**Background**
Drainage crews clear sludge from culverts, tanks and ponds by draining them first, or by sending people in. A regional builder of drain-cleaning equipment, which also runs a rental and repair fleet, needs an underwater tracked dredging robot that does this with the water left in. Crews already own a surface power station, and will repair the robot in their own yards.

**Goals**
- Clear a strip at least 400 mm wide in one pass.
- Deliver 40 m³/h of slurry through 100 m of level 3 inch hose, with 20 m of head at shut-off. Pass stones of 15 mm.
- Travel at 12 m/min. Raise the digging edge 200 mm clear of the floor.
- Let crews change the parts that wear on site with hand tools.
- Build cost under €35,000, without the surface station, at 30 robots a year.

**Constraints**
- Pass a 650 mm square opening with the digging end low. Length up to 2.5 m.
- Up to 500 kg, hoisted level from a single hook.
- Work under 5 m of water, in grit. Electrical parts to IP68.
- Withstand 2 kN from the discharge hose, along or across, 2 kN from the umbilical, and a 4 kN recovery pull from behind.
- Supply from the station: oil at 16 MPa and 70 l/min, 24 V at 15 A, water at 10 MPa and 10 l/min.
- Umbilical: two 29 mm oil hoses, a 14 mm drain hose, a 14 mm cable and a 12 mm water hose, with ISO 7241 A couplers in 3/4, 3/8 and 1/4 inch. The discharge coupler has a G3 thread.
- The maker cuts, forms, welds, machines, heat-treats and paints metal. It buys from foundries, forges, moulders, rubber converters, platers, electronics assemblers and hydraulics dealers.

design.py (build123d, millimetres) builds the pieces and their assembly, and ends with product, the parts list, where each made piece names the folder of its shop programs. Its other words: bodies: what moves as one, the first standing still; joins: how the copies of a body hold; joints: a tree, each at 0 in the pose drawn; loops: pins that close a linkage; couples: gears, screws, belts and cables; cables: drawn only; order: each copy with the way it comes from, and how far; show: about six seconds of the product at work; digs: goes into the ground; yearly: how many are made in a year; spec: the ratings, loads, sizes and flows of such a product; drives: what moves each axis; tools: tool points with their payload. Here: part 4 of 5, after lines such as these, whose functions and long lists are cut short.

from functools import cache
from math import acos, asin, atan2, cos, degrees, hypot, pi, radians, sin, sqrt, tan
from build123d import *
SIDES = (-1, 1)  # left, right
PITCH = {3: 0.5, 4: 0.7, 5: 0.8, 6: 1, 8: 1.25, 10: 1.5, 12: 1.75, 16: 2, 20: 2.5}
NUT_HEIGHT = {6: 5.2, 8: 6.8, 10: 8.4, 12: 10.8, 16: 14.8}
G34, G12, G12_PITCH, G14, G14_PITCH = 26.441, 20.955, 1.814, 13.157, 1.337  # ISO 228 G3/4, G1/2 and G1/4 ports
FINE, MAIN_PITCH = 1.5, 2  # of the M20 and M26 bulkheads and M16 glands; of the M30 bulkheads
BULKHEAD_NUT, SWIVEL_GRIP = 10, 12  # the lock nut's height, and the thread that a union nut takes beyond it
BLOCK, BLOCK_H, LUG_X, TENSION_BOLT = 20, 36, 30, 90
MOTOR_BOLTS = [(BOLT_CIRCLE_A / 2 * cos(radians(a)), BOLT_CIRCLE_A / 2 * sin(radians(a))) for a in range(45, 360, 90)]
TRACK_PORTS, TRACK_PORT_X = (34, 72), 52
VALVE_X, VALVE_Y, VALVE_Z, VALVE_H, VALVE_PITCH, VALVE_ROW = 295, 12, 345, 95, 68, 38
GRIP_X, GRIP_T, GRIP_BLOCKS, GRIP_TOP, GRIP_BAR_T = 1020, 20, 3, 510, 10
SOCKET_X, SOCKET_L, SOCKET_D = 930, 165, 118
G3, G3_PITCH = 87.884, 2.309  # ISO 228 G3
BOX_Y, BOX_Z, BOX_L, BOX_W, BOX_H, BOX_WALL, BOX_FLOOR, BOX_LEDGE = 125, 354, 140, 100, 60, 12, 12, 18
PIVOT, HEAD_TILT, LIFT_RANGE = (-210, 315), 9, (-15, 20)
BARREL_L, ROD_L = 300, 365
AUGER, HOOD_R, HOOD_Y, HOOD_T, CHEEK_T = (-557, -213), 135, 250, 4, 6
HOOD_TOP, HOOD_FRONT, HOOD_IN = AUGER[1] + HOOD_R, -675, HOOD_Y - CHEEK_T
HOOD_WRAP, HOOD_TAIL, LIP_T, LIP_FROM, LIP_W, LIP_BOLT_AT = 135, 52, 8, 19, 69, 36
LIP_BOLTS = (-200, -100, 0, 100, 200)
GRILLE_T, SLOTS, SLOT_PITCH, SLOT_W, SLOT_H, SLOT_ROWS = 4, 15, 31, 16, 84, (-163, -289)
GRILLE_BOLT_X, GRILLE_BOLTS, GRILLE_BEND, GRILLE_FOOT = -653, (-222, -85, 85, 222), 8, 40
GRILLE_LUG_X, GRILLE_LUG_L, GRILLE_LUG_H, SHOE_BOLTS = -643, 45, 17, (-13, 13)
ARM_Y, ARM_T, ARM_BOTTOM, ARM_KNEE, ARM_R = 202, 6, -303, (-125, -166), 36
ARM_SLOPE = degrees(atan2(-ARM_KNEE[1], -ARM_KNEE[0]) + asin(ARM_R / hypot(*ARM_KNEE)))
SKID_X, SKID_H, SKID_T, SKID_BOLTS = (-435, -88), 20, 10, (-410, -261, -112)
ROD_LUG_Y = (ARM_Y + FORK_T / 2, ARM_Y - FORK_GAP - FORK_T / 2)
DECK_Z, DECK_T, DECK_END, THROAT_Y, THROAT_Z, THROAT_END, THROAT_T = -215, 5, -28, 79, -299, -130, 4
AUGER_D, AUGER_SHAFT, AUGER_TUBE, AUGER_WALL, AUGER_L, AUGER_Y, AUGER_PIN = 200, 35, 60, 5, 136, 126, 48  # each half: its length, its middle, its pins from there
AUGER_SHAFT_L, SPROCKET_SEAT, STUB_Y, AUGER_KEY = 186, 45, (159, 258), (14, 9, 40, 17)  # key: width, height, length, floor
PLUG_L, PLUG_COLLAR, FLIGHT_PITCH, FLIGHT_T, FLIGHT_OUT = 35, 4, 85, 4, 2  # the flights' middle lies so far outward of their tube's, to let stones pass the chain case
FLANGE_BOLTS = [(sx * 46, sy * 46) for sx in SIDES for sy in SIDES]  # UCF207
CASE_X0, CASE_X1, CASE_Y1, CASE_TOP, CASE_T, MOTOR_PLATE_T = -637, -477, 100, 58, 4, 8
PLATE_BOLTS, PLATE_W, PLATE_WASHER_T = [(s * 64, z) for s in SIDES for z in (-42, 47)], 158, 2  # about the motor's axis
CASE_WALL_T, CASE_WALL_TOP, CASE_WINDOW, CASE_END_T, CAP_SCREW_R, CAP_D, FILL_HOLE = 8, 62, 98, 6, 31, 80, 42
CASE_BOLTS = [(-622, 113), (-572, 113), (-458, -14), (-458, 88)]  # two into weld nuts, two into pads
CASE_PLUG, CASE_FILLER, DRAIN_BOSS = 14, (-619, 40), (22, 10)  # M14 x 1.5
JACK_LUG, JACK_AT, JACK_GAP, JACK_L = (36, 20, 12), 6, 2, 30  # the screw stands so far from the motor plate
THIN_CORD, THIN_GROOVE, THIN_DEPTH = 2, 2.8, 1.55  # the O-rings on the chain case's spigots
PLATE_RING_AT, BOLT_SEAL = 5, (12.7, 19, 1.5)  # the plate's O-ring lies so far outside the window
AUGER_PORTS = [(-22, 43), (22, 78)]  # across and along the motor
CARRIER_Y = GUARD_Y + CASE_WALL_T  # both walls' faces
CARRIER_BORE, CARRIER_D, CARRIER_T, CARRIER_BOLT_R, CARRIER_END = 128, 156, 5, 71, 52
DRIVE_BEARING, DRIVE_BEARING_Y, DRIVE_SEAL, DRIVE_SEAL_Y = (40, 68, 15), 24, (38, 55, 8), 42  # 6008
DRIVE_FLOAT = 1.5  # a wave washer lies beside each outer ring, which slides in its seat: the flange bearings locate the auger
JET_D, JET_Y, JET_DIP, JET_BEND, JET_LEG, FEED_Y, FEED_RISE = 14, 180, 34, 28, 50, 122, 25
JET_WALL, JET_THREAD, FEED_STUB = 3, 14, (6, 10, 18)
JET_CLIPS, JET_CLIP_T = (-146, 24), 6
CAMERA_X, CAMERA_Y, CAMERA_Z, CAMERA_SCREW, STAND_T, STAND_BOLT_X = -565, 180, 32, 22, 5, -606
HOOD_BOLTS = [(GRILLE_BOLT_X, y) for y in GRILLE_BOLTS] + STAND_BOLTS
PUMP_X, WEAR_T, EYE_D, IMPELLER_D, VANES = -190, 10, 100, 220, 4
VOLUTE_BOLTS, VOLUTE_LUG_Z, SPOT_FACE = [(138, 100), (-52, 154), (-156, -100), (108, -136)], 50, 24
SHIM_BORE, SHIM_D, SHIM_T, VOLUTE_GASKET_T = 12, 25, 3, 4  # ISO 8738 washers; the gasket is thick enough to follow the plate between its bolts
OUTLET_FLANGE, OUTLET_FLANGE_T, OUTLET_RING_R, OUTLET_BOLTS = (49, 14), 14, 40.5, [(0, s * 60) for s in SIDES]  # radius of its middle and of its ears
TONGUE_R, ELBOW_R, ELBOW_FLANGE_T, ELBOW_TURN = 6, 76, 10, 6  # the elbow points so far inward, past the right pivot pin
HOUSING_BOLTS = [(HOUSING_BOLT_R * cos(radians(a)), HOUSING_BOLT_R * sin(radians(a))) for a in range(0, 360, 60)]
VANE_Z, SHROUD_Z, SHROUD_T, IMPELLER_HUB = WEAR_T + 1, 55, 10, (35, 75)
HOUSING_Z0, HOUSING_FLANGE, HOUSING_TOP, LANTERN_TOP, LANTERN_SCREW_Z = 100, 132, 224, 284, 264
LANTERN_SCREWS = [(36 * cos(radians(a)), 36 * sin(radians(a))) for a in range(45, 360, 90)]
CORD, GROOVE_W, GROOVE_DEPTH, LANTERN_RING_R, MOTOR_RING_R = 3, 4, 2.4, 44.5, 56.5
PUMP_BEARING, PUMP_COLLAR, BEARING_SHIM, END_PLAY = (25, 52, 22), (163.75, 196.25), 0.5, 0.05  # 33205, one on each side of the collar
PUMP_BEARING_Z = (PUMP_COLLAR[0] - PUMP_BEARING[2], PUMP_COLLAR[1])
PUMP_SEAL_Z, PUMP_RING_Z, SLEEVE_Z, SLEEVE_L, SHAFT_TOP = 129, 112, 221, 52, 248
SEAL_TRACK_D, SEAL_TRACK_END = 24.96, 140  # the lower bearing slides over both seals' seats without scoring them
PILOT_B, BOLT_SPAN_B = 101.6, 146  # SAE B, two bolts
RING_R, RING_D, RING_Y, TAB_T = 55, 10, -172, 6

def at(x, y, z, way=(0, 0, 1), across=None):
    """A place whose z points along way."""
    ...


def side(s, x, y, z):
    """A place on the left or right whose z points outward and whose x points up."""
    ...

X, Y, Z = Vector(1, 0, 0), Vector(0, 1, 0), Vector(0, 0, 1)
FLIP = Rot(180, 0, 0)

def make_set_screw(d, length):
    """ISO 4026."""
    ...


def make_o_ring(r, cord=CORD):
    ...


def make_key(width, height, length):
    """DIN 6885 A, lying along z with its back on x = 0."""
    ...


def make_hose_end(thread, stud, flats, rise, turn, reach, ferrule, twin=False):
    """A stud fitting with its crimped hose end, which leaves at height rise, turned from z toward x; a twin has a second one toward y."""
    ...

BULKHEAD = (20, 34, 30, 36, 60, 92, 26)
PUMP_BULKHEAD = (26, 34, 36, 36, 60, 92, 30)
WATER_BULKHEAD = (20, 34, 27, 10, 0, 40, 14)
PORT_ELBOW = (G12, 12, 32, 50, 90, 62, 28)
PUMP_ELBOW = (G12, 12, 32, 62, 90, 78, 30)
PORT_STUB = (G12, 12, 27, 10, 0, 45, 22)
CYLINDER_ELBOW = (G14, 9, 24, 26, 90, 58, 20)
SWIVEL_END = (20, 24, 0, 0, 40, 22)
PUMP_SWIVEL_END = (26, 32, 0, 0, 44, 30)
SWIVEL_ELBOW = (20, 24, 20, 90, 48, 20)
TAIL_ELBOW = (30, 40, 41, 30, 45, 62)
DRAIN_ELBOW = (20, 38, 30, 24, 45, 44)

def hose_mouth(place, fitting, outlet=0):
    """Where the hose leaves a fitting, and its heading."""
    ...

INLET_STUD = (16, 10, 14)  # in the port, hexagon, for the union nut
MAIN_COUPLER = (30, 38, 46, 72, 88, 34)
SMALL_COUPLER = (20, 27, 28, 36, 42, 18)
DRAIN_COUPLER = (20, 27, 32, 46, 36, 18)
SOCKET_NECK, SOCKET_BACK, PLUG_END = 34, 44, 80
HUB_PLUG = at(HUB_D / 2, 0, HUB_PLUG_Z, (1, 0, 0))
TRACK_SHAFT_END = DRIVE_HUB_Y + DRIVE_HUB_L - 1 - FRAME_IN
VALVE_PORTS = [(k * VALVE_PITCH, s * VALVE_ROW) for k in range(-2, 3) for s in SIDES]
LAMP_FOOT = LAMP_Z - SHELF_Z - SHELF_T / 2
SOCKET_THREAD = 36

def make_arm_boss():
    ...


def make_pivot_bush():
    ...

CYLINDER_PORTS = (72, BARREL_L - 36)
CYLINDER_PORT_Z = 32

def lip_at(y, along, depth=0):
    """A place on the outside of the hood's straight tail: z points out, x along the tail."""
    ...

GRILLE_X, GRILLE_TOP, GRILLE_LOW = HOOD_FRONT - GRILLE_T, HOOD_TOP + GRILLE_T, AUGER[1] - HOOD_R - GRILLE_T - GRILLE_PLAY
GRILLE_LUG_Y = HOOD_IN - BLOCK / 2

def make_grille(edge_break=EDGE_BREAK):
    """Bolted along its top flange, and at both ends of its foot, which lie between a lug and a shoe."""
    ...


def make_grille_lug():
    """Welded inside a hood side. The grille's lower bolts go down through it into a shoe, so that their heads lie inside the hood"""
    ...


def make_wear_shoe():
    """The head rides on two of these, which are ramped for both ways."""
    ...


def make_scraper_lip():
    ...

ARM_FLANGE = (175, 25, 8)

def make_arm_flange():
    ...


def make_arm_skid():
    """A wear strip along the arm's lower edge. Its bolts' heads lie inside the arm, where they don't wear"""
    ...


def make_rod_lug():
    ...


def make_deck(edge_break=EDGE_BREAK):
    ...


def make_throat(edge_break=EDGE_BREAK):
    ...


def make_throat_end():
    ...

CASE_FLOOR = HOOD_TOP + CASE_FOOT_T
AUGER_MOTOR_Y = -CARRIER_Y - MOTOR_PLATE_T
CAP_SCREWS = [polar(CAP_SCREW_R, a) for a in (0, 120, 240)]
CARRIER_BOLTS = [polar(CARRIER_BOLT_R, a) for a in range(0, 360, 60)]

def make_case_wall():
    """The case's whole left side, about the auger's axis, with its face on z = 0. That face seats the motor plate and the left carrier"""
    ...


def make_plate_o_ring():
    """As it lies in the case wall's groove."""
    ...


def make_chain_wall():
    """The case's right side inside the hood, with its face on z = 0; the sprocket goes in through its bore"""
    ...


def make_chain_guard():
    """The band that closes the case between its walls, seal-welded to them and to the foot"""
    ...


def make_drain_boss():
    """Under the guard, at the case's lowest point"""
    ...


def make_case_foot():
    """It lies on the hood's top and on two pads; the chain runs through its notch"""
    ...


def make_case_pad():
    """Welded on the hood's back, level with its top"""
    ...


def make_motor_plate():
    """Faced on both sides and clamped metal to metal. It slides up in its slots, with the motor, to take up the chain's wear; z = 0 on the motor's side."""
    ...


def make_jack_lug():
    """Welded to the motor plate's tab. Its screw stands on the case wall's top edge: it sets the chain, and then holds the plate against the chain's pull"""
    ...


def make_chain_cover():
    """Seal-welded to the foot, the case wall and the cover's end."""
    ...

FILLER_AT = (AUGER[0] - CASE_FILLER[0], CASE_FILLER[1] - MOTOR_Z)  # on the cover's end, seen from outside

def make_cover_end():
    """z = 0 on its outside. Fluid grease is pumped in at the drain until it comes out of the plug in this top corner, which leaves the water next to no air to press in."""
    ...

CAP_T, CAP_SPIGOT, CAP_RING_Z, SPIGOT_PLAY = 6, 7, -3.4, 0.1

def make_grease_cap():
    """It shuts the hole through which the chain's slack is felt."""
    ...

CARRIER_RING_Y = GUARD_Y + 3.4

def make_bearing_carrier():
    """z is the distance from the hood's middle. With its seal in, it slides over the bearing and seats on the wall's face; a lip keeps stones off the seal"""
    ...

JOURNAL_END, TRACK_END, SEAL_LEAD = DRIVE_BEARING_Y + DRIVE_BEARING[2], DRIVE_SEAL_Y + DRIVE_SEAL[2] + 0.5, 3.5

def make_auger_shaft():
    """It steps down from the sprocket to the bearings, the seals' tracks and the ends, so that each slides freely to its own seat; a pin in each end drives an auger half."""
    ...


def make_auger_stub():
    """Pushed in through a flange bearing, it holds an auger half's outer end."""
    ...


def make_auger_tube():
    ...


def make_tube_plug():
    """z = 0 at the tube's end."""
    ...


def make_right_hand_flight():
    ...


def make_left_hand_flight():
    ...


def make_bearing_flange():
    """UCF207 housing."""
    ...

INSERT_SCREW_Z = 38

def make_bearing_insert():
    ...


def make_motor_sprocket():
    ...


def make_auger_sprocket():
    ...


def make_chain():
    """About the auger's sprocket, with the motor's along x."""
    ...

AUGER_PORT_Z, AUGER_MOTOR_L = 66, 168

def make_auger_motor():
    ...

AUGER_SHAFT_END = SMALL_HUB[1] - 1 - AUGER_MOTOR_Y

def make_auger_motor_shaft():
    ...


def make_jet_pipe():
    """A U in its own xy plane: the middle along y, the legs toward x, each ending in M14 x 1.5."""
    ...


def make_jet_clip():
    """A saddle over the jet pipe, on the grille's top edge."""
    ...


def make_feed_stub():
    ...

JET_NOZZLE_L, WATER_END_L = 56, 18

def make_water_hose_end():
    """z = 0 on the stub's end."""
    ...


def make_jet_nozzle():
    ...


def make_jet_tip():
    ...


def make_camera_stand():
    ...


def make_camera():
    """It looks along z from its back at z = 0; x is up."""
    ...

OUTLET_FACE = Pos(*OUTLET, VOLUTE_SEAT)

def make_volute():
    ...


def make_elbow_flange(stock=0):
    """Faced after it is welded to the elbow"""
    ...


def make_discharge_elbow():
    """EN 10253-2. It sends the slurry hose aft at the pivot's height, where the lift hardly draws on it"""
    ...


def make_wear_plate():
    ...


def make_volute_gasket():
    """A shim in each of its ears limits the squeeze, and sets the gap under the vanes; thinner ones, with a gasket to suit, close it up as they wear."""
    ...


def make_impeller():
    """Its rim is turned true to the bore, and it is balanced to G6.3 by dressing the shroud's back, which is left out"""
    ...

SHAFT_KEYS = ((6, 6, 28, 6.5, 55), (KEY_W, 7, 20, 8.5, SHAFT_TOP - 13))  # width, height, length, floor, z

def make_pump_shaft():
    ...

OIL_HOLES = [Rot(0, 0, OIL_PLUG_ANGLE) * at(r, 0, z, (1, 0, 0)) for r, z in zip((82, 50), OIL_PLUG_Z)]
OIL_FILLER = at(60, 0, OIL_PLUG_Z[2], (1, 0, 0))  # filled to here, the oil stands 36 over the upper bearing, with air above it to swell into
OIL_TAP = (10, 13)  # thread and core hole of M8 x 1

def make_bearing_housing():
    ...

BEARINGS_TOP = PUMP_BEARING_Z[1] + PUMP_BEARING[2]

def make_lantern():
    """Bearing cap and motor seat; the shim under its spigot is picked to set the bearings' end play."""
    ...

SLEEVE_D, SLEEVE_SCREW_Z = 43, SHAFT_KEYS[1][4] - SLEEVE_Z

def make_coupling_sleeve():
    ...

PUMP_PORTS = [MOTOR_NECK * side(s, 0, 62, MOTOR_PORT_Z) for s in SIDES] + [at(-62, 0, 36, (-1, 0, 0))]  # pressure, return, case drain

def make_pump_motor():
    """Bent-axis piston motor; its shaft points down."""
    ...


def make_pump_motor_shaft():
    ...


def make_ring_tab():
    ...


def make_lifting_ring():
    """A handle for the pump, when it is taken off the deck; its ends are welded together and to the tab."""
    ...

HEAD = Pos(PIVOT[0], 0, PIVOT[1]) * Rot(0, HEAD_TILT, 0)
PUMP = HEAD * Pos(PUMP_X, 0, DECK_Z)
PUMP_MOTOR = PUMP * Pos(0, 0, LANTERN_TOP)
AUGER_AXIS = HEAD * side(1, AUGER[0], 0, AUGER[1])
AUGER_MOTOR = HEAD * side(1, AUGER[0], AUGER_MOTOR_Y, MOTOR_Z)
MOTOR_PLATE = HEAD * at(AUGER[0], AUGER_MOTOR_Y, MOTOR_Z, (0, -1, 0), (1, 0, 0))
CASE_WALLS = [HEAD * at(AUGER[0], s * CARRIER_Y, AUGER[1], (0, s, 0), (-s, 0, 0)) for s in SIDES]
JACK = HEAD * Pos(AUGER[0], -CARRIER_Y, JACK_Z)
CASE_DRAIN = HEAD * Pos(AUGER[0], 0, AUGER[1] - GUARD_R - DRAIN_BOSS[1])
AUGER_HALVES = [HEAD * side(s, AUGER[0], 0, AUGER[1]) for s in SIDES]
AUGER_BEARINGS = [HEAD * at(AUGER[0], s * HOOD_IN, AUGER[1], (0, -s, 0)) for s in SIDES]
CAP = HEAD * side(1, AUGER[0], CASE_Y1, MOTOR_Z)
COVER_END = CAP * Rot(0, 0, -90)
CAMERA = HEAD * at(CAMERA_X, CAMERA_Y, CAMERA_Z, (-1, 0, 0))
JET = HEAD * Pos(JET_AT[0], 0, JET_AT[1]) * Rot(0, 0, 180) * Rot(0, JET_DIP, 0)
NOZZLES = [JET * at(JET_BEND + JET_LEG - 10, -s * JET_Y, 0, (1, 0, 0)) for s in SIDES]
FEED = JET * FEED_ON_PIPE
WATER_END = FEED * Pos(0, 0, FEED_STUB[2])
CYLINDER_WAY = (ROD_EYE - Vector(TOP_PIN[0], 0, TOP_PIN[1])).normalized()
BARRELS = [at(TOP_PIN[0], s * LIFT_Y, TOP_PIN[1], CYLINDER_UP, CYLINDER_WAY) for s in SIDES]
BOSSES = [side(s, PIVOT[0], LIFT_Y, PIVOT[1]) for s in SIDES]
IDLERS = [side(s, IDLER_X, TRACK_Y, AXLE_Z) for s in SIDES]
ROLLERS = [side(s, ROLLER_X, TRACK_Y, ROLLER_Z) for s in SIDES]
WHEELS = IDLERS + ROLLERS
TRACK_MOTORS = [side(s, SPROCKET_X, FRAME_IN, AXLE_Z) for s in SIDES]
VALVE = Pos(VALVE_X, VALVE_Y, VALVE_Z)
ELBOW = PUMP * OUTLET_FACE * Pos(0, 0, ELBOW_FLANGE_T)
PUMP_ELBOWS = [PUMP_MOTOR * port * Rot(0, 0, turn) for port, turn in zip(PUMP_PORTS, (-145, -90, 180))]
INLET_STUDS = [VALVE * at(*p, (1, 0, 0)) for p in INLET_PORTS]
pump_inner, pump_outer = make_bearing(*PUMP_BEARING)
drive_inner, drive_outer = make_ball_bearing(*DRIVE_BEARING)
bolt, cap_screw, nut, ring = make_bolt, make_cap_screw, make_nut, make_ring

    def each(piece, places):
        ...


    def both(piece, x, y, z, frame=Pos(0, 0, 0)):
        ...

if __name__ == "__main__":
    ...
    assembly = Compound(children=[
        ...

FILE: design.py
        *each(make_arm_flange(), [HEAD * Pos(ARM_KNEE[0], s * (ARM_Y - ARM_T - ARM_FLANGE[1] / 2), ARM_KNEE[1]) * Rot(0, -ARM_SLOPE, 0) for s in SIDES]),  # Arm flange
        *both(make_arm_skid(), SKID_X[0], ARM_Y + SKID_T / 2, ARM_BOTTOM, HEAD),  # Arm skid
        *each(bolt(8, 16), [HEAD * at(x, s * (ARM_Y - ARM_T), ARM_BOTTOM + SKID_H / 2, (0, -s, 0)) for s in SIDES for x in SKID_BOLTS]),  # Skid bolt
        *each(make_arm_boss(), BOSSES),  # Arm boss
        *each(make_pivot_bush(), BOSSES),  # Pivot bush
        *each(make_rod_lug(), [HEAD * Pos(0, s * y, 0) for s in SIDES for y in ROD_LUG_Y]),  # Rod lug
        PUMP * make_deck(),  # Deck-1
        HEAD * make_throat(),  # Throat-1
        HEAD * Pos(THROAT_END, 0, 0) * make_throat_end(),  # Throat end-1
        HEAD * Pos(0, 0, HOOD_TOP) * make_case_foot(),  # Case foot-1
        *each(make_case_pad(), [HEAD * Pos(0, y, 0) for _, y in CASE_BOLTS[2:]]),  # Case pad
        *each(bolt(8, 20), [HEAD * Pos(x, y, CASE_FLOOR) for x, y in CASE_BOLTS]),  # Case bolt
        CASE_WALLS[0] * make_case_wall(),  # Case wall-1
        CASE_WALLS[0] * Pos(0, 0, -GROOVE_DEPTH / 2) * make_plate_o_ring(),  # Plate O-ring-1
        MOTOR_PLATE * make_motor_plate(),  # Motor plate-1
        JACK * make_jack_lug(),  # Jack lug-1
        JACK * Pos(0, JACK_AT, JACK_L - JACK_GAP) * make_set_screw(8, JACK_L),  # Jack screw-1
        JACK * Pos(0, JACK_AT, JACK_LUG[2]) * nut(8),  # Jack nut-1
        MOTOR_PLATE * Pos(0, 0, -THIN_DEPTH / 2) * make_o_ring(42.5, THIN_CORD),  # Pilot O-ring-1
        *each(ring(*BOLT_SEAL), [AUGER_MOTOR * Pos(a, b, MOTOR_PLATE_T) for a, b in MOTOR_BOLTS]),  # Bolt seal
        *each(ring(10.5, 20, PLATE_WASHER_T), [MOTOR_PLATE * Pos(a, b, 0) for a, b in PLATE_BOLTS]),  # Plate washer
        *each(bolt(10, 20), [MOTOR_PLATE * Pos(a, b, PLATE_WASHER_T) for a, b in PLATE_BOLTS]),  # Plate bolt
        HEAD * make_chain_cover(),  # Chain cover-1
        COVER_END * make_cover_end(),  # Cover end-1
        CAP * Pos(0, 0, CAP_RING_Z) * make_o_ring(20, THIN_CORD),  # Cap O-ring-1
        CAP * make_grease_cap(),  # Grease cap-1
        *each(bolt(6, 12), [CAP * Pos(a, b, CAP_T) for a, b in CAP_SCREWS] + [CAMERA * Pos(0, s * CAMERA_SCREW, -STAND_T) * FLIP for s in SIDES]),  # Cover bolt
        HEAD * Pos(AUGER[0], 0, AUGER[1]) * make_chain_guard(),  # Chain guard-1
        CASE_WALLS[1] * make_chain_wall(),  # Chain wall-1
        CASE_DRAIN * make_drain_boss(),  # Drain boss-1
        *each(make_set_screw(CASE_PLUG, 8), [COVER_END * Pos(*FILLER_AT, 0), CASE_DRAIN * FLIP]),  # Case plug
        *each(make_o_ring(63, THIN_CORD), [p * Pos(0, 0, CARRIER_RING_Y) for p in AUGER_HALVES]),  # Carrier O-ring
        *each(make_bearing_carrier(), AUGER_HALVES),  # Bearing carrier
        *each(bolt(6, 12), [p * Pos(a, b, CARRIER_Y + CARRIER_T) for p in AUGER_HALVES for a, b in CARRIER_BOLTS]),  # Carrier bolt
        *each(drive_inner, [p * Pos(0, 0, DRIVE_BEARING_Y) for p in AUGER_HALVES]),  # Drive bearing inner
        *each(drive_outer, [p * Pos(0, 0, DRIVE_BEARING_Y) for p in AUGER_HALVES]),  # Drive bearing outer
        *each(ring(59, 67, DRIVE_FLOAT), [p * Pos(0, 0, JOURNAL_END) for p in AUGER_HALVES]),  # Wave washer
        *each(ring(*DRIVE_SEAL), [p * Pos(0, 0, DRIVE_SEAL_Y) for p in AUGER_HALVES]),  # Drive seal
        HEAD * make_grille(),  # Grille-1
        *both(make_grille_lug(), GRILLE_LUG_X, GRILLE_LUG_Y, GRILLE_LOW + GRILLE_T, HEAD),  # Grille lug
        *both(make_wear_shoe(), 0, GRILLE_LUG_Y, 0, HEAD),  # Wear shoe
        *each(bolt(8, 30), [HEAD * Pos(GRILLE_LUG_X + x, s * GRILLE_LUG_Y, GRILLE_LOW + GRILLE_T + GRILLE_LUG_H) for s in SIDES for x in SHOE_BOLTS]),  # Grille bolt
        *each(bolt(8, 16), [HEAD * Pos(x, y, HOOD_TOP + (GRILLE_T if x == GRILLE_BOLT_X else STAND_T)) for x, y in HOOD_BOLTS]),  # Hood bolt
        *each(nut(8), [HEAD * Pos(x, y, HOOD_TOP - HOOD_T) * FLIP for x, y in HOOD_BOLTS + CASE_BOLTS[:2]]),  # Weld nut
        HEAD * lip_at(0, 0, HOOD_T) * FLIP * make_scraper_lip(),  # Scraper lip-1
        *each(bolt(8, 12), [HEAD * lip_at(y, LIP_BOLT_AT) for y in LIP_BOLTS]),  # Lip bolt
        JET * make_jet_pipe(),  # Jet pipe-1
        *each(make_jet_clip(), [HEAD * Pos(0, y, 0) for y in JET_CLIPS]),  # Jet clip
        FEED * make_feed_stub(),  # Feed stub-1
        WATER_END * make_water_hose_end(),  # Water hose end-1
        *each(make_jet_nozzle(), NOZZLES),  # Jet nozzle
        *each(make_jet_tip(), [p * Pos(0, 0, JET_NOZZLE_L) for p in NOZZLES]),  # Jet tip
        HEAD * Pos(0, CAMERA_Y, 0) * make_camera_stand(),  # Camera stand-1
        CAMERA * make_camera(),  # Camera-1

        *each(make_bearing_flange(), AUGER_BEARINGS),  # Auger bearing flange
        *each(make_bearing_insert(), AUGER_BEARINGS),  # Auger bearing insert
        *each(bolt(12, 40), [p * Pos(a, b, -CHEEK_T) * FLIP for p in AUGER_BEARINGS for a, b in FLANGE_BOLTS]),  # Bearing bolt
        *each(nut(12, locking=True), [p * Pos(a, b, 15) for p in AUGER_BEARINGS for a, b in FLANGE_BOLTS]),  # Bearing nut
        AUGER_AXIS * make_auger_shaft(),  # Auger shaft-1
        AUGER_AXIS * Pos(AUGER_KEY[3], 0, 0) * make_key(*AUGER_KEY[:3]),  # Auger key-1
        *each(make_auger_stub(), AUGER_HALVES),  # Auger stub
        *each(make_auger_tube(), [p * Pos(0, 0, AUGER_Y) for p in AUGER_HALVES]),  # Auger tube
        *each(make_tube_plug(), [p * Pos(0, 0, AUGER_Y) * end * Pos(0, 0, AUGER_L / 2) for p in AUGER_HALVES for end in (Pos(0, 0, 0), FLIP)]),  # Tube plug
        *each(make_left_hand_flight(), [AUGER_HALVES[1] * Pos(0, 0, AUGER_Y + FLIGHT_OUT + k * FLIGHT_PITCH / 2) * Rot(0, 0, 180 * k - 90) for k in (-1, 0, 1)]),  # Left hand flight
        *each(make_right_hand_flight(), [AUGER_HALVES[0] * Pos(0, 0, AUGER_Y + FLIGHT_OUT + k * FLIGHT_PITCH / 2) * Rot(0, 0, 180 * k + 90) for k in (-1, 0, 1)]),  # Right hand flight
        *each(make_set_screw(8, 8), [p * at(-AUGER_SHAFT / 2 - 8, 0, INSERT_SCREW_Z, (-1, 0, 0)) for p in AUGER_BEARINGS]),  # Insert screw
        AUGER_AXIS * make_auger_sprocket(),  # Auger sprocket-1
        *each(ring(6, 10, 55), [p * at(-27.5, 0, AUGER_Y + s * AUGER_PIN, (1, 0, 0)) for p in AUGER_HALVES for s in SIDES]),  # Spring pin
        AUGER_AXIS * make_chain(),  # Chain-1
        AUGER_MOTOR * make_auger_motor(),  # Auger motor-1
        AUGER_MOTOR * make_auger_motor_shaft(),  # Auger motor shaft-1
        AUGER_MOTOR * Pos(0, 0, -AUGER_MOTOR_Y) * make_motor_sprocket(),  # Motor sprocket-1

        PUMP * make_wear_plate(),  # Wear plate-1
        PUMP * Pos(0, 0, WEAR_T) * make_volute_gasket(),  # Volute gasket-1
        *each(ring(SHIM_BORE, SHIM_D, SHIM_T), [PUMP * Pos(x, y, WEAR_T) for x, y in VOLUTE_BOLTS]),  # Volute shim
        PUMP * make_volute(),  # Volute-1
        PUMP * OUTLET_FACE * Pos(0, 0, -GROOVE_DEPTH / 2) * make_o_ring(OUTLET_RING_R),  # Outlet O-ring-1
        PUMP * OUTLET_FACE * make_elbow_flange(),  # Elbow flange-1

        ELBOW * Rot(0, 0, -ELBOW_TURN) * make_discharge_elbow(),  # Discharge elbow-1
        *each(bolt(10, 20), [ELBOW * Pos(x, y, 0) for x, y in OUTLET_BOLTS]),  # Elbow bolt
        *each(bolt(10, 70), [PUMP * Pos(x, y, VOLUTE_LUG_Z) for x, y in VOLUTE_BOLTS]),  # Volute bolt
        *each(nut(10, locking=True), [PUMP * Pos(x, y, -DECK_T) * FLIP for x, y in VOLUTE_BOLTS]),  # Volute nut
        PUMP * make_bearing_housing(),  # Bearing housing-1
        PUMP * Pos(0, 0, PUMP_RING_Z) * make_o_ring(43.5),  # Housing O-ring-1
        PUMP * Pos(0, 0, HOUSING_TOP - GROOVE_DEPTH / 2) * make_o_ring(LANTERN_RING_R),  # Lantern O-ring-1
        PUMP * Pos(0, 0, LANTERN_TOP - GROOVE_DEPTH / 2) * make_o_ring(MOTOR_RING_R),  # Motor O-ring-1
        *each(make_set_screw(8, 8), [PUMP * hole for hole in (*OIL_HOLES, OIL_FILLER)]),  # Oil plug
        *each(bolt(10, 25), [PUMP * Pos(x, y, HOUSING_FLANGE) for x, y in HOUSING_BOLTS[:4]]),  # Housing bolt
        *each(bolt(10, 30), [PUMP * Pos(x, y, HOUSING_FLANGE + TAB_T) for x, y in HOUSING_BOLTS[4:]]),  # Tab bolt
        PUMP * Pos(0, 0, HOUSING_FLANGE) * make_ring_tab(),  # Ring tab-1
        PUMP * Pos(0, RING_Y, HOUSING_FLANGE + TAB_T + RING_D / 2) * make_lifting_ring(),  # Lifting ring-1
        PUMP * make_pump_shaft(),  # Pump shaft-1
        *each(pump_inner, [PUMP * Pos(0, 0, z) for z in PUMP_BEARING_Z]),  # Thrust bearing inner
        *each(pump_outer, [PUMP * Pos(0, 0, z) for z in PUMP_BEARING_Z]),  # Thrust bearing outer
        PUMP * Pos(0, 0, BEARINGS_TOP) * ring(42, PUMP_BEARING[1], BEARING_SHIM),  # Bearing shim-1
        PUMP * Pos(0, 0, PUMP_SEAL_Z) * ring(SEAL_TRACK_D, 42, 7),  # Pump lip seal-1
        PUMP * Pos(0, 0, HOUSING_Z0) * ring(27, 41.5, 8),  # Seal seat-1
        PUMP * Pos(0, 0, IMPELLER_HUB[1]) * ring(24, 38, HOUSING_Z0 - IMPELLER_HUB[1]),  # Seal head-1
        PUMP * make_impeller(),  # Impeller-1
        PUMP * Pos(SHAFT_KEYS[0][3], 0, SHAFT_KEYS[0][4]) * make_key(*SHAFT_KEYS[0][:3]),  # Impeller key-1
        PUMP * Pos(0, 0, IMPELLER_HUB[0]) * FLIP * ring(17, 30, 3),  # Impeller washer-1
        PUMP * Pos(0, 0, IMPELLER_HUB[0] - 3) * FLIP * nut(16, locking=True),  # Impeller nut-1
        PUMP * Pos(SHAFT_KEYS[1][3], 0, SHAFT_KEYS[1][4]) * make_key(*SHAFT_KEYS[1][:3]),  # Sleeve key-1
        PUMP * Pos(0, 0, SLEEVE_Z) * make_coupling_sleeve(),  # Coupling sleeve-1
        PUMP * at(SLEEVE_D / 2, 0, SHAFT_KEYS[1][4], (1, 0, 0)) * make_set_screw(6, 6),  # Sleeve screw-1
        PUMP * make_lantern(),  # Lantern-1
        *each(cap_screw(8, 55), [PUMP * Pos(x, y, LANTERN_SCREW_Z) for x, y in LANTERN_SCREWS]),  # Lantern screw
        PUMP_MOTOR * make_pump_motor(),  # Pump motor-1
        PUMP_MOTOR * FLIP * make_pump_motor_shaft(),  # Pump motor shaft-1
        *each(bolt(12, 30), [PUMP_MOTOR * Pos(0, s * BOLT_SPAN_B / 2, 16) for s in SIDES]),  # Pump motor bolt
        *each(make_hose_end(*PUMP_ELBOW), PUMP_ELBOWS),  # Pump elbow
    ])


# ---------------------------------------------------------------- product

YELLOW, DARK, PLATED = "#f7cd05 paint", "dark grey paint", "zinc steel"
S235, S355, STAINLESS = "mild steel S235", "structural steel S355", "stainless steel 304"


def made(material, *names, finish=YELLOW, **more):
    return {name: {"folder": name.lower().replace(" ", "_"), "material": material, "finish": finish, **more} for name in names}


def standard(finish, **names):
    return {name.replace("_", " "): {"bought": size, "finish": finish} for name, size in names.items()}


def unit(name, finish, grams, material="steel", **more):
    return {"bought": name, "finish": finish, "material": material, "grams": grams, **more}


def thread(male, d, start, way, length, pitch=None):
    return {"male": male, "d": d, "pitch": pitch or PITCH[d], "from": tuple(Vector(start)), "to": tuple(Vector(start) + Vector(way) * length)}


def port(place, d=G12, pitch=G12_PITCH, depth=14):
    return thread(False, d, place.position, -Plane(place).z_dir, depth, pitch)


def stud(fitting, pitch):
    return [thread(True, fitting[0], (0, 0, 0), -Z, fitting[1], pitch)]


def union(fitting, pitch):
    return [thread(False, fitting[0], (0, 0, 0), -Z, SWIVEL_GRIP, pitch)]


def elbow_threads(fitting, pitch):
    mouth = hose_mouth(Pos(0, 0, 0), fitting)
    return [*stud(fitting, pitch), thread(True, fitting[0], mouth.position, -axis_of(mouth), SWIVEL_GRIP + 4, pitch)]


def copies(name, *numbers):
    return [f"{name}-{n}" for n in numbers]


def run(name, first, last):
    return copies(name, *range(first, last + 1))


def pairs(kind, these, those):
    return [[a, b, kind] for a, b in zip(these, those * len(these) if len(those) == 1 else those)]


def put(way, travel, *names):
    return {"put": list(names), "from": tuple(way), "travel": travel}


def group(name, first, *steps):
    return {"group": name, "steps": [{"put": [first]}, *steps]}


def axis_of(place):
    return Plane(place).z_dir


def hinge(name, on, place, axis=(0, 1, 0), **more):
    return {"name": name, "type": "hinge", "on": on, "moves": name, "at": tuple(place.position), "axis": tuple(axis), **more}


UP, AFT = axis_of(HEAD), Plane(HEAD).x_dir  # the head's own z and x
HAND = {-1: "left", 1: "right"}
TRACK_DRIVE = "hydraulic orbital wheel motor 160 cm3, 16 MPa"
AUGER_DRIVE = "hydraulic orbital motor 160 cm3, 16 MPa"
PUMP_DRIVE = "hydraulic bent-axis piston motor 28 cm3, 16 MPa"
CYLINDER = "hydraulic cylinder 40/22 x 80, 16 MPa, with pilot-operated check valves"
SHAFT_SEAL = "mechanical seal 25, rubber bellows and seat cup, silicon carbide faces"
FLANGE_TAPS = [thread(False, 12, (a, b, 0), -Z, 16) for a, b in MOTOR_BOLTS]
OIL_PLUG = unit("sealing plug DIN 906 M8 x 1", "stainless steel", 3, "stainless steel 304", threads=[thread(True, 8, (0, 0, 0), -Z, 8, 1)])
LARGE_COUPLING = "hydraulic quick coupler ISO 7241 A 3/4 inch, 106 l/min, 25 MPa: socket M30 x 2 and plug with hose end"
SMALL_COUPLING = "stainless quick coupler ISO 7241 A 1/4 inch, 12 l/min, 25 MPa: socket M20 x 1.5 and plug with hose end"
RETURN_COUPLING = "hydraulic quick coupler ISO 7241 A 3/4 inch, 106 l/min, 25 MPa: nipple M30 x 2 and socket with hose end"
LEAK_COUPLING = "hydraulic quick coupler ISO 7241 A 3/8 inch, 23 l/min, 25 MPa: nipple M20 x 1.5 and socket with hose end"
CONNECTOR = "wet-mateable in-line connector, 16 poles, 24 V 15 A, IP68: moulded-on socket and plug with locking sleeve"

PIECES = {
    **made(S235, "Floor", "Shell", "Front wall", "Rear wall", "Wall gusset", "Box bracket", "Keel plate", "Crossmember", "Cross flange", "Valve rail", "Lamp shelf", "Pipe hanger", "Hanger gusset",
           "Discharge pipe", "Hose tail", "Socket hexagon", "Tail", "Coupler plate", "Track plate", "Left track cover", "Right track cover", "Tension block", "End washer", "Hood", "Hood side",
           "Arm flange", "Jet clip", "Deck", "Throat", "Throat end", "Case wall", "Motor plate", "Chain cover", "Grease cap", "Chain wall", "Chain guard", "Bearing carrier", "Feed stub", "Camera stand",
           "Ring tab", "Grille lug", "Grip post", "Case foot", "Case pad", "Cover strip"),
    **made(S235, "Elbow flange", finish=DARK),
    **made(S235, "Elbow tail", finish=DARK, folder="hose_tail"),
    **made(S235, "Cover end", threads=[port(Pos(*FILLER_AT, 0), CASE_PLUG, FINE, CASE_END_T)]),
    **made(S235, "Drain boss", threads=[thread(False, CASE_PLUG, (0, 0, 0), Z, DRAIN_BOSS[1], FINE)]),
    **made(S235, "Jack lug", threads=[thread(False, 8, (0, JACK_AT, 0), Z, JACK_LUG[2])]),
    **made(S235, "Grip bar", finish="black paint"),
    **made(S235, "Pipe socket", threads=[thread(True, G3, (0, 0, SOCKET_L + SOCKET_THREAD), -Z, SOCKET_THREAD - 8, G3_PITCH)]),
    **made(S235, "Tension lug", threads=[thread(False, 10, (0, -BLOCK / 2, 0), Y, BLOCK)]),
    **made(S355, "Jet pipe", threads=[thread(True, JET_D, (JET_BEND + JET_LEG, s * JET_Y, 0), -X, JET_THREAD, FINE) for s in SIDES]),
    **made(S355, "Wheel hub", threads=[port(HUB_PLUG, 8, 1, 13)]),
    **made(S355, "Lifting lug", "Tail rib", "Lift bracket", "Grille", "Idler disc", "Roller disc", "Sprocket", "Sprocket hub", "Arm", "Arm boss", "Rod lug",
           "Auger tube", "Tube plug", "Left hand flight", "Right hand flight", "Lifting ring"),
    **made(STAINLESS, "Auger stub"),
    **made("stainless steel 420", "Pivot pin", "Cylinder pin"),
    **made(STAINLESS, "Wheel axle", finish="stainless steel"),
    **made(S235, "Link tube", finish=PLATED),  # EN 10305-4 hydraulic tube, plated like its fittings
    **made("phosphor bronze", "Pivot bush", finish="bronze"),
    **made("wear steel 450 HB", "Scraper lip", "Wear plate", "Wear shoe", "Arm skid"),
    **made("alloy steel 42CrMo4", "Volute", "Impeller"),
    **made("ductile iron", "Lantern", threads=[port(OIL_FILLER, 8, 1, OIL_TAP[0])]),
    **made("ductile iron", "Bearing housing", threads=[port(hole, 8, 1, OIL_TAP[0]) for hole in OIL_HOLES]),
    **made("stainless steel 420", "Pump shaft", "Auger shaft", "Axle collar", finish="stainless steel"),
    **made("steel C45", "Coupling sleeve", finish="blackened steel"),
    **made(STAINLESS, "Junction box", "Box lid", finish="stainless steel"),
    **made("rubber NBR", "Box gasket", "Volute gasket", "Grip block", finish="black rubber"),
    **made("FR4", "Junction board", finish="green"),
    **standard(YELLOW, Tail_bolt="ISO4017 M10x20", Frame_bolt="ISO4017 M12x20", Tension_screw="ISO4017 M10x90", Tension_nut="ISO4032 M10", Idler_bolt="ISO4017 M12x45",
               Roller_bolt="ISO4017 M12x25", End_bolt="ISO4017 M8x20", Pin_nut="ISO7040 M16", Cover_bolt="ISO4017 M6x12", Hood_bolt="ISO4017 M8x16", Grille_bolt="ISO4017 M8x30",
               Lip_bolt="ISO4017 M8x12", Skid_bolt="ISO4017 M8x16", Bearing_bolt="ISO4017 M12x40", Volute_bolt="ISO4017 M10x70", Housing_bolt="ISO4017 M10x25", Tab_bolt="ISO4017 M10x30",
               Pump_motor_bolt="ISO4017 M12x30", Motor_bolt="ISO4017 M12x25", Plate_bolt="ISO4017 M10x20", Plate_washer="ISO7089 M10",
               Case_bolt="ISO4017 M8x20", Jack_screw="ISO4026 M8x30", Jack_nut="ISO4032 M8", Elbow_bolt="ISO4017 M10x20"),
    **standard("stainless steel", Bulkhead_nut="ISO4035 M20x1.5", Lamp_bolt="ISO4017 M10x20", Valve_screw="ISO4762 M8x20", Board_screw="ISO4762 M3x8", Lid_screw="ISO4762 M4x16",
               Box_bolt="ISO4017 M8x20", Box_washer="ISO7089 M8", Bearing_nut="ISO7040 M12", Insert_screw="ISO4026 M8x8", Clip_bolt="ISO4017 M6x16", Clip_nut="ISO7040 M6",
               Volute_nut="ISO7040 M10", Impeller_washer="ISO7089 M16", Impeller_nut="ISO7040 M16", Sleeve_screw="ISO4026 M6x6", Lantern_screw="ISO4762 M8x55", Gland="GLAND M16",
               Carrier_bolt="ISO4017 M6x12", Grip_bolt="ISO4017 M10x25", Frame_dowel="ISO2338 10x20"),
    **standard("steel", Wheel_bearing_inner="BEARING 6204", Wheel_bearing_outer="BEARING 6204"),
    "Thrust bearing inner": unit("tapered roller bearing 33205, 47 kN", "steel", 90),
    "Thrust bearing outer": unit("tapered roller bearing 33205, 47 kN", "steel", 130),
    "Volute shim": unit("washer ISO 8738 12 x 25 x 3", "stainless steel", 9, "stainless steel 304"),
    "Bearing shim": unit("shim ring DIN 988 42 x 52 x 0.5", "steel", 3),
    "Drive bearing inner": unit("ball bearing 6008, 40 x 68 x 15", "steel", 70),
    "Drive bearing outer": unit("ball bearing 6008, 40 x 68 x 15", "steel", 120),
    "Wave washer": unit("wave spring washer for ball bearings, 59 x 67 x 0.4, 3.5 high when free, 150 N as fitted", "steel", 3, "spring steel"),
    "Collar O-ring": {"bought": "ORING 20x2", "material": "rubber NBR", "finish": "black rubber"},
    "Housing O-ring": {"bought": "ORING 84x3", "material": "rubber NBR", "finish": "black rubber"},
    "Lantern O-ring": {"bought": "ORING 86x3", "material": "rubber NBR", "finish": "black rubber"},
    "Motor O-ring": {"bought": "ORING 110x3", "material": "rubber NBR", "finish": "black rubber"},
    "Outlet O-ring": {"bought": "ORING 78x3", "material": "rubber NBR", "finish": "black rubber"},
    "Carrier O-ring": {"bought": "ORING 124x2", "material": "rubber NBR", "finish": "black rubber"},
    "Pilot O-ring": {"bought": "ORING 83x2", "material": "rubber NBR", "finish": "black rubber"},
    "Cap O-ring": {"bought": "ORING 38x2", "material": "rubber NBR", "finish": "black rubber"},
    "Plate O-ring": unit("O-ring 132 x 3", "black rubber", 4, "rubber NBR"),
    "Bolt seal": unit("bonded sealing washer M12, 12.7 x 19 x 1.5", PLATED, 2),
    "Case plug": unit("sealing plug DIN 906 M14 x 1.5", "stainless steel", 8, "stainless steel 304", threads=[thread(True, CASE_PLUG, (0, 0, 0), -Z, 8, FINE)]),
    "Oil plug": OIL_PLUG,
    "Hub plug": OIL_PLUG,
    "Wheel seal": unit("cassette shaft seal for mud 28 x 47 x 7", "black rubber", 14, "rubber NBR"),
    "Drive seal": unit("cassette shaft seal for mud 38 x 55 x 8", "black rubber", 22, "rubber NBR"),
    "Pump lip seal": unit("double lip shaft seal 25 x 42 x 7", "black rubber", 10, "rubber NBR"),
    "Seal seat": unit(SHAFT_SEAL, "dark grey", 20, "rubber NBR"),
    "Seal head": unit(SHAFT_SEAL, "black rubber", 60, "rubber NBR"),
    "Impeller key": unit("parallel key DIN 6885 A 6 x 6 x 28", "steel", 8),
    "Spring pin": unit("spring pin ISO 8752 10 x 55, 10.5 across when free", "stainless steel", 21, "stainless steel 304"),
    "Sleeve key": unit("parallel key DIN 6885 A 8 x 7 x 20", "steel", 9),
    "Auger key": unit("parallel key DIN 6885 A 14 x 9 x 40", "steel", 37),
    "Belt": unit("rubber track belt 150 x 72 x 28, steel cords and cores", "black rubber", 14000, "rubber NR"),
    "Chain": unit("duplex roller chain 12B-2, 38 links with joining link, 57.8 kN", "steel", 1700),
    "Motor sprocket": unit("duplex chain sprocket 12B-2, 14 teeth, bore 25 with keyway", "steel", 950),
    "Auger sprocket": unit("duplex chain sprocket 12B-2, 19 teeth, bore 45 with keyway", "steel", 1780),
    "Auger bearing flange": unit("sealed flange bearing UCF207", "stainless steel", 1000),
    "Auger bearing insert": unit("sealed flange bearing UCF207", "stainless steel", 290, threads=[thread(False, 8, (-24, 0, INSERT_SCREW_Z), X, 6.5)]),
    "Pin washer": unit("heavy washer DIN 7349 M16, 17 x 40 x 6", YELLOW, 48),
    "Axle washer": unit("large washer ISO 7093 M12, 13 x 37 x 3", YELLOW, 22),
    "Weld nut": unit("hexagon weld nut DIN 929 M8", YELLOW, 5, threads=[thread(False, 8, (0, 0, 0), Z, NUT_HEIGHT[8])]),
    "Cable clip": unit("P-clip DIN 3016, 24 mm", PLATED, 30),
    "Long cable tie": unit("cable tie 4.8 x 200", "black plastic", 2, "PA6", flexible=True),
    "Short cable tie": unit("cable tie 4.8 x 100", "black plastic", 1, "PA6", flexible=True),
    "Track motor": unit(TRACK_DRIVE, YELLOW, 6800, threads=FLANGE_TAPS + [port(side(1, 0, TRACK_PORT_X, -z)) for z in TRACK_PORTS]),
    "Track motor shaft": unit(TRACK_DRIVE, "steel", 560, threads=[thread(False, 8, (0, 0, TRACK_SHAFT_END), -Z, 20)]),
    "Auger motor": unit(AUGER_DRIVE, YELLOW, 10000, threads=FLANGE_TAPS + [port(at(AUGER_PORT_Z, y, -z, (1, 0, 0))) for y, z in AUGER_PORTS]),
    "Auger motor shaft": unit(AUGER_DRIVE, "steel", 370, threads=[thread(False, 8, (0, 0, AUGER_SHAFT_END), -Z, 20)]),
    "Pump motor": unit(PUMP_DRIVE, YELLOW, 9100, threads=[port(p) for p in PUMP_PORTS]),
    "Pump motor shaft": unit(PUMP_DRIVE, "steel", 290),
    "Cylinder barrel": unit(CYLINDER, YELLOW, 2900, threads=[port(Pos(x, 0, CYLINDER_PORT_Z), G14, G14_PITCH, 11) for x in CYLINDER_PORTS]),
    "Cylinder rod": unit(CYLINDER, "chrome", 1400),
    "Valve bank": unit("solenoid valve bank, 5 sections, 80 l/min, 16 MPa relief, section reliefs, anti-cavitation checks and flow controls, IP68 coils 24 V 29 W, epoxy coated", "black paint", 30000,
                       threads=[port(Pos(x, y, VALVE_H)) for x, y in VALVE_PORTS] + [port(VALVE.inverse() * p, G34, depth=INLET_STUD[0] + 2) for p in INLET_STUDS]),
    "Bulkhead elbow": unit("hydraulic bulkhead elbow M20 x 1.5 with hose end, 25 MPa", PLATED, 300, threads=stud(BULKHEAD, FINE)),
    "Pump bulkhead": unit("hydraulic bulkhead elbow 18L, M26 x 1.5, bore 15, with hose end, 25 MPa", PLATED, 420, threads=stud(PUMP_BULKHEAD, FINE)),
    "Water union": unit("straight bulkhead hose end M20 x 1.5, 25 MPa", "stainless steel", 130, "stainless steel 304", threads=stud(WATER_BULKHEAD, FINE)),
    "Tail elbow": unit("hydraulic 45 degree bulkhead elbow 22L, M30 x 2, bore 19, 25 MPa", PLATED, 480, threads=elbow_threads(TAIL_ELBOW, MAIN_PITCH)),
    "Drain elbow": unit("hydraulic 45 degree bulkhead elbow M20 x 1.5, 25 MPa", PLATED, 220, threads=elbow_threads(DRAIN_ELBOW, FINE)),
    "Pump bulkhead nut": unit("bulkhead lock nut DIN 80705 M26 x 1.5", PLATED, 45, threads=[thread(False, PUMP_BULKHEAD[0], (0, 0, 0), Z, BULKHEAD_NUT, FINE)]),
    "Tail elbow nut": unit("bulkhead lock nut DIN 80705 M30 x 2", PLATED, 58, threads=[thread(False, TAIL_ELBOW[0], (0, 0, 0), Z, BULKHEAD_NUT, MAIN_PITCH)]),
    "Swivel end": unit("hydraulic hose end with union nut M20 x 1.5, 25 MPa", PLATED, 90, threads=union(SWIVEL_END, FINE)),
    "Swivel elbow": unit("hydraulic 90 degree hose end with union nut M20 x 1.5, 25 MPa", PLATED, 110, threads=union(SWIVEL_ELBOW, FINE)),
    "Pump swivel end": unit("hydraulic hose end 18L with union nut M26 x 1.5, 25 MPa", PLATED, 160, threads=union(PUMP_SWIVEL_END, FINE)),
    "Inlet stud": unit("hydraulic stud coupling G3/4 to 22L, 25 MPa", PLATED, 130,
                       threads=[thread(True, G34, (0, 0, 0), -Z, INLET_STUD[0], G12_PITCH), thread(True, TAIL_ELBOW[0], (0, 0, sum(INLET_STUD[1:])), -Z, INLET_STUD[2], MAIN_PITCH)]),
    "Union nut": unit("union nut with cutting ring DIN 2353 22L, M30 x 2", PLATED, 90, threads=union(TAIL_ELBOW, MAIN_PITCH)),
    "Port elbow": unit("hydraulic swivel elbow G1/2 with hose end, 25 MPa", PLATED, 260, threads=stud(PORT_ELBOW, G12_PITCH)),
    "Pump elbow": unit("hydraulic long swivel elbow G1/2 with hose end, 25 MPa", PLATED, 330, threads=stud(PUMP_ELBOW, G12_PITCH)),
    "Port stub": unit("hydraulic straight hose end G1/2, 25 MPa", PLATED, 120, threads=stud(PORT_STUB, G12_PITCH)),
    "Cylinder tee": unit("hydraulic swivel tee G1/4 with two hose ends, 25 MPa", PLATED, 170, threads=stud(CYLINDER_ELBOW, G14_PITCH)),
    "Cylinder elbow": unit("hydraulic swivel elbow G1/4 with hose end, 25 MPa", PLATED, 120, threads=stud(CYLINDER_ELBOW, G14_PITCH)),
    "Quick coupler": unit(LARGE_COUPLING, PLATED, 520, threads=union(MAIN_COUPLER, MAIN_PITCH)),
    "Coupler plug": unit(LARGE_COUPLING, PLATED, 380),
    "Small coupler": unit(SMALL_COUPLING, "stainless steel", 130, "stainless steel 316", threads=union(SMALL_COUPLER, FINE)),
    "Small plug": unit(SMALL_COUPLING, "stainless steel", 70, "stainless steel 316"),
    "Return nipple": unit(RETURN_COUPLING, PLATED, 240, threads=union(MAIN_COUPLER, MAIN_PITCH)),
    "Return socket": unit(RETURN_COUPLING, PLATED, 720),
    "Drain nipple": unit(LEAK_COUPLING, PLATED, 90, threads=union(DRAIN_COUPLER, FINE)),
    "Drain socket": unit(LEAK_COUPLING, PLATED, 200),
    "Hose guard": unit("ribbed hose bend restrictor for a 34 ferrule", "black rubber", 70, "rubber NBR"),
    "Umbilical socket": unit(CONNECTOR, "black plastic", 120, "stainless steel 316", threads=[thread(True, 20, (0, 0, SOCKET_NECK), -Z, SOCKET_NECK, FINE)]),
    "Umbilical plug": unit(CONNECTOR, "#b03a48 plastic", 100, "acetal (POM)", threads=[thread(False, 20, (0, 0, SOCKET_NECK), -Z, SWIVEL_GRIP, FINE)]),
    "Hose coupler": unit("cam and groove coupler 3 inch with G3 thread, EN 14420-7", "#b0a83a paint", 3800, threads=[thread(False, G3, (0, 0, 8), Z, SOCKET_THREAD - 8, G3_PITCH)]),
    "Discharge elbow": unit("butt-welding elbow EN 10253-2, 90 degrees, 2D, 88.9 x 8", DARK, 1900, S235),
    "Hose cuff": unit("end of corrugated slurry hose 80 x 100, 4 bar", "black rubber", 230, "rubber NR"),
    "Hose clamp": unit("hinge bolt hose clamp DIN 3017-3, 98-103", "stainless steel", 170, "stainless steel 304"),
    "Lamp": unit("underwater LED lamp 24 V 18 W, IP68", "stainless steel", 1100, threads=[thread(False, 10, (0, 0, -LAMP_FOOT), Z, 16)]),
    "Camera": unit("underwater camera with LED ring 24 V 12 W, IP68", "stainless steel", 1600, threads=[thread(False, 6, (0, s * CAMERA_SCREW, 0), Z, 12) for s in SIDES]),
    "Jet nozzle": unit("nozzle holder M14 x 1.5 to M18 x 1.5, 10 MPa", "nickel", 110, "brass", threads=[thread(False, JET_D, (0, 0, 0), Z, 12, FINE), thread(True, 18, (0, 0, JET_NOZZLE_L), -Z, 9, FINE)]),
    "Jet tip": unit("pencil jet tip, 1 mm, M18 x 1.5, in a plastic sleeve", "#e0362c plastic", 30, "stainless steel 304", threads=[thread(False, 18, (0, 0, -8), Z, 8, FINE)]),
    "Water hose end": unit("cutting ring hose end DIN 2353 10L, 10 MPa", YELLOW, 30),
}


def wheel_copies(n):
    """What turns with wheel n: idlers 1 and 2, road wheels 3 and 4."""
    ends = (2 * n - 1, 2 * n)
    return [f"Wheel hub-{n}", f"Idler disc-{n}" if n < 3 else f"Roller disc-{n - 2}", f"Hub plug-{n}", *copies("Wheel bearing outer", *ends), *copies("Wheel seal", *ends)]


HEAD_FRAME = ["Hood-1", *run("Weld nut", 1, 8), "Deck-1", "Throat-1", "Throat end-1", *run("Rod lug", 1, 4),
              *(name for part in ("Hood side", "Grille lug", "Case pad", "Arm", "Arm flange", "Arm skid", "Arm boss", "Pivot bush") for name in run(part, 1, 2))]
CHAIN_CASE = ["Case foot-1", "Case wall-1", "Chain wall-1", "Chain cover-1", "Cover end-1", "Chain guard-1", "Drain boss-1", *run("Case plug", 1, 2), *run("Case bolt", 1, 4)]
BODIES = {
    "frame": ["Floor-1"],
    **{f"{HAND[s]} track": [f"{name}-{n}" for name in ("Track motor shaft", "Sprocket hub", "Sprocket", "End washer", "End bolt")] for n, s in enumerate(SIDES, 1)},
    **{f"{HAND[s]} idler": wheel_copies(n) for n, s in enumerate(SIDES, 1)},
    **{f"{HAND[s]} roller": wheel_copies(n) for n, s in enumerate(SIDES, 3)},
    "left barrel": ["Cylinder barrel-1", *run("Cylinder tee", 1, 2)],
    "right barrel": ["Cylinder barrel-2", *run("Cylinder elbow", 1, 2)],
    "left rod": ["Cylinder rod-1"],
    "right rod": ["Cylinder rod-2"],
    "head": [*HEAD_FRAME, *CHAIN_CASE, "Grease cap-1", "Cap O-ring-1", *run("Cover bolt", 1, 5), "Grille-1", *run("Hood bolt", 1, 6), *run("Grille bolt", 1, 4), *run("Wear shoe", 1, 2),
             "Motor plate-1", "Plate O-ring-1", "Pilot O-ring-1", *run("Bolt seal", 1, 4), "Jack lug-1", "Jack screw-1", "Jack nut-1", *run("Plate washer", 1, 4), *run("Plate bolt", 1, 4), *run("Carrier bolt", 1, 12),
             *(name for part in ("Bearing carrier", "Carrier O-ring", "Wave washer", "Drive bearing outer", "Drive seal") for name in run(part, 1, 2)),
             "Scraper lip-1", *run("Lip bolt", 1, 5), *run("Skid bolt", 1, 6), "Jet pipe-1", *run("Jet clip", 1, 2), "Feed stub-1", "Water hose end-1", *run("Jet nozzle", 1, 2), *run("Jet tip", 1, 2), "Camera stand-1", "Camera-1", *run("Short cable tie", 1, 2),
             *run("Auger bearing flange", 1, 2), *run("Bearing bolt", 1, 8), *run("Bearing nut", 1, 8), "Chain-1", "Auger motor-1", *run("Motor bolt", 9, 12), *run("Port elbow", 11, 12),
             "Wear plate-1", "Volute gasket-1", *run("Volute shim", 1, 4), "Volute-1", *run("Volute bolt", 1, 4), *run("Volute nut", 1, 4),
             "Outlet O-ring-1", "Elbow flange-1", "Discharge elbow-1", *run("Elbow bolt", 1, 2), "Elbow tail-1", "Hose cuff-1", *run("Hose clamp", 1, 2),
             "Bearing housing-1", "Housing O-ring-1", "Lantern O-ring-1", "Motor O-ring-1", *run("Oil plug", 1, 3), *run("Housing bolt", 1, 4), *run("Tab bolt", 1, 2),
             "Ring tab-1", "Lifting ring-1", *run("Thrust bearing outer", 1, 2), "Bearing shim-1", "Pump lip seal-1", "Seal seat-1", "Lantern-1", *run("Lantern screw", 1, 4),
             "Pump motor-1", *run("Pump motor bolt", 1, 2), *run("Pump elbow", 1, 3), *run("Cylinder pin", 3, 4), *run("Pin washer", 5, 6), *run("Pin nut", 5, 6)],
    "auger": ["Auger shaft-1", "Auger key-1", "Auger sprocket-1", *run("Left hand flight", 1, 3), *run("Right hand flight", 1, 3), *run("Tube plug", 1, 4), *run("Spring pin", 1, 4),
              *(name for part in ("Auger tube", "Auger stub", "Drive bearing inner", "Auger bearing insert", "Insert screw") for name in run(part, 1, 2))],
    "auger drive": ["Auger motor shaft-1", "Motor sprocket-1", "End washer-3", "End bolt-3"],
    "impeller": ["Pump shaft-1", "Impeller-1", "Impeller key-1", "Impeller washer-1", "Impeller nut-1", "Seal head-1", *run("Thrust bearing inner", 1, 2),
                 "Sleeve key-1", "Coupling sleeve-1", "Sleeve screw-1", "Pump motor shaft-1"],
}

# Screws in tapped holes and weld nuts go in with thread locker, which also seals those of the chain case.
# All welds are MAG fillets, whose beads are left out
# Lip seals and spring pins, which are oversize when free, are drawn as fitted
JOINS = [
    *pairs("weld", ["Shell-1", "Front wall-1", "Rear wall-1", *run("Valve rail", 1, 2), *run("Keel plate", 1, 2), *run("Pipe hanger", 1, 2), *run("Wall gusset", 1, 2), "Box bracket-1", "Lifting lug-1"], ["Floor-1"]),
    *pairs("weld", ["Front wall-1", "Rear wall-1"], ["Shell-1"]),
    *pairs("weld", copies("Crossmember", 1, 1, 2, 2), copies("Keel plate", 1, 2, 1, 2)),
    *pairs("weld", run("Cross flange", 1, 4), copies("Crossmember", 1, 2, 1, 2)),
    *pairs("weld", [*run("Lift bracket", 1, 4), *run("Wall gusset", 1, 2), "Lifting lug-1"], ["Front wall-1"]),
    *pairs("press", run("Frame dowel", 1, 4), run("Cross flange", 1, 4)),
    *pairs("weld", run("Lamp shelf", 1, 2), ["Rear wall-1"]),
    *pairs("weld", run("Pipe hanger", 1, 2) * 2, 2 * ["Discharge pipe-1"] + 2 * ["Rear wall-1"]),
    *pairs("weld", run("Hanger gusset", 1, 4) * 2, copies("Pipe hanger", 1, 1, 2, 2) + 4 * ["Floor-1"]),
    *pairs("weld", ["Hose tail-1", "Pipe socket-1"], ["Discharge pipe-1"]),
    *pairs("weld", ["Elbow tail-1", "Elbow flange-1"], ["Discharge elbow-1"]),
    ["Socket hexagon-1", "Pipe socket-1", "weld"],
    *pairs("press", run("Hose cuff", 1, 2), ["Elbow tail-1", "Hose tail-1"]),
    *pairs("clamp", run("Hose clamp", 1, 4), copies("Hose cuff", 1, 1, 2, 2)),
    *pairs("crimp", run("Union nut", 1, 4), copies("Link tube", 1, 1, 2, 2)),  # cutting rings, as on the feed stub
    *pairs("press", run("Hose guard", 1, 2), ["Coupler plug-1", "Return socket-1"]),
    *pairs("glue", run("Grip block", 1, GRIP_BLOCKS), ["Grip bar-1"]),
    *pairs("weld", ["Coupler plate-1", "Tail rib-1", *run("Grip post", 1, 2)], ["Tail-1"]),
    *pairs("weld", ["Left track cover-1", "Right track cover-1"], run("Track plate", 1, 2)),
    *pairs("weld", run("Cover strip", 1, 2), ["Left track cover-1", "Right track cover-1"]),
    *pairs("weld", run("Tension lug", 1, 4), ["Left track cover-1", "Track plate-1", "Right track cover-1", "Track plate-2"]),
    *pairs("weld", run("Idler disc", 1, 2) + run("Roller disc", 1, 2), run("Wheel hub", 1, 4)),
    *pairs("press", run("Wheel bearing inner", 1, 8), copies("Wheel axle", 1, 1, 2, 2, 3, 3, 4, 4)),
    *pairs("press", run("Wheel bearing outer", 1, 8) + run("Wheel seal", 1, 8), copies("Wheel hub", 1, 1, 2, 2, 3, 3, 4, 4) * 2),
    *pairs("weld", run("Sprocket", 1, 2), run("Sprocket hub", 1, 2)),
    *pairs("weld", [*run("Hood side", 1, 2), *run("Arm", 1, 2), *run("Rod lug", 1, 4), "Deck-1", "Throat-1", *run("Weld nut", 1, 8), *run("Case pad", 1, 2)], ["Hood-1"]),
    *pairs("weld", ["Case wall-1", "Chain cover-1", "Cover end-1", "Chain guard-1", "Chain wall-1"], ["Case foot-1"]),
    *pairs("weld", ["Case wall-1", "Chain wall-1", "Drain boss-1"], ["Chain guard-1"]),
    ["Jack lug-1", "Motor plate-1", "weld"],
    *pairs("weld", run("Grille lug", 1, 2), run("Hood side", 1, 2)),
    *pairs("weld", [*run("Arm flange", 1, 2), *run("Arm boss", 1, 2), *copies("Rod lug", 1, 3), "Deck-1", "Deck-1"], copies("Arm", 1, 2) * 4),
    *pairs("weld", ["Deck-1", "Throat end-1", "Throat end-1"], ["Throat-1", "Throat-1", "Deck-1"]),
    *pairs("press", run("Pivot bush", 1, 2), run("Arm boss", 1, 2)),
    *pairs("weld", ["Cover end-1", "Case wall-1"], ["Chain cover-1"]),
    *pairs("weld", ["Grille-1", "Feed stub-1"], ["Jet pipe-1"]),
    *pairs("weld", run("Jet clip", 1, 2), ["Grille-1"]),
    ["Water hose end-1", "Feed stub-1", "crimp"],  # a cutting ring that its nut drives into the tube
    *pairs("weld", [*run("Right hand flight", 1, 3), *run("Tube plug", 1, 2)], ["Auger tube-1"]),
    *pairs("weld", [*run("Left hand flight", 1, 3), *run("Tube plug", 3, 4)], ["Auger tube-2"]),
    *pairs("press", run("Spring pin", 1, 4), ["Auger shaft-1", "Auger stub-1", "Auger shaft-1", "Auger stub-2"]),
    *pairs("press", ["Auger key-1", "Auger sprocket-1", *run("Drive bearing inner", 1, 2)], ["Auger shaft-1"]),
    *pairs("press", run("Drive seal", 1, 2), run("Bearing carrier", 1, 2)),
    ["Lifting ring-1", "Ring tab-1", "weld"],
    *pairs("press", [*run("Thrust bearing inner", 1, 2), "Seal head-1", "Impeller key-1", "Sleeve key-1"], ["Pump shaft-1"]),
    *pairs("press", ["Pump lip seal-1", "Seal seat-1", *run("Thrust bearing outer", 1, 2)], ["Bearing housing-1"]),
    *pairs("press", ["Housing O-ring-1", "Cap O-ring-1", *run("Carrier O-ring", 1, 2)], ["Bearing housing-1", "Grease cap-1", *run("Bearing carrier", 1, 2)]),  # stretched into their grooves
]

JOINTS = [
    *(hinge(f"{HAND[s]} {name}", "frame", places[k]) for k, s in enumerate(SIDES) for name, places in (("track", TRACK_MOTORS), ("idler", IDLERS), ("roller", ROLLERS))),
    {**hinge("lift", "frame", HEAD, range=LIFT_RANGE), "moves": "head"},  # 78 of the cylinders' 80 of stroke
    *(hinge(f"{HAND[s]} barrel", "frame", BARRELS[k]) for k, s in enumerate(SIDES)),
    *({"name": f"{HAND[s]} rod", "type": "slide", "on": f"{HAND[s]} barrel", "moves": f"{HAND[s]} rod", "at": tuple((BARRELS[k] * Pos(BARREL_L, 0, 0)).position), "axis": tuple(CYLINDER_WAY)}
      for k, s in enumerate(SIDES)),
    hinge("auger", "head", AUGER_AXIS),
    hinge("auger drive", "head", AUGER_MOTOR),
    hinge("impeller", "head", PUMP * Pos(0, 0, PUMP_COLLAR[0]), UP),
]


def wheel_steps(n):
    out = axis_of(WHEELS[n - 1])
    ends = ((2 * n - 1, out), (2 * n, -out))
    return group(f"wheel {n}", f"Wheel hub-{n}", put(out, 80, wheel_copies(n)[1]), put(out, 130, f"Wheel axle-{n}"),
                 *(put(way, 40, f"Wheel bearing inner-{k}", f"Wheel bearing outer-{k}") for k, way in ends), *(put(way, 20, f"{name}-{k}") for name in ("Wheel seal", "Collar O-ring", "Axle collar") for k, way in ends),
                 put(Z, 20, f"Hub plug-{n}"))


def track_steps(n, s):
    out, outer, inner = Y * s, 2 * n - 1, 2 * n
    return [
        wheel_steps(n), wheel_steps(n + 2),
        group(f"{HAND[s]} sprocket", f"Sprocket hub-{n}", put(out, 50, f"Sprocket-{n}")),
        group(f"{HAND[s]} track unit", f"Track plate-{n}", put(out, 30, f"{HAND[s].title()} track cover-1"), put(out, 30, f"Cover strip-{n}", f"Tension lug-{outer}"), put(-out, 30, f"Tension lug-{inner}"),
              put(-Z, 200, f"@wheel {n + 2}"), put(out, 10, f"Axle washer-{n + 2}"), put(out, 40, f"Roller bolt-{outer}"), put(-out, 40, f"Roller bolt-{inner}"),
              put(-out, 110, f"Track motor-{n}", f"Track motor shaft-{n}"), put(out, 40, *run("Motor bolt", 4 * n - 3, 4 * n)), put(-X, 20, *copies("Port stub", outer, inner)),
              put(out, 100, f"@{HAND[s]} sprocket"), put(out, 20, f"End washer-{n}"), put(out, 30, f"End bolt-{n}"),
              put(-X, 190, f"@wheel {n}"),
              {"put": [f"Belt-{n}"], "in_place": "wound"},  # endless: it is levered on with the idler pushed back in its slots
              put(out, 30, f"Tension block-{outer}"), put(-out, 30, f"Tension block-{inner}"), put(out, 10, f"Axle washer-{n}"), put(out, 55, f"Idler bolt-{outer}"), put(-out, 55, f"Idler bolt-{inner}"),
              put(X, 20, *copies("Tension nut", outer, inner)), put(X, 95, *copies("Tension screw", outer, inner))),
    ]


def through_roof(names, *moves):
    """Small parts of the junction box, brought in through the roof's window."""
    return {"put": names, "path": [*map(tuple, moves), (-200, -BOX_Y, 0), (0, 0, 150)]}
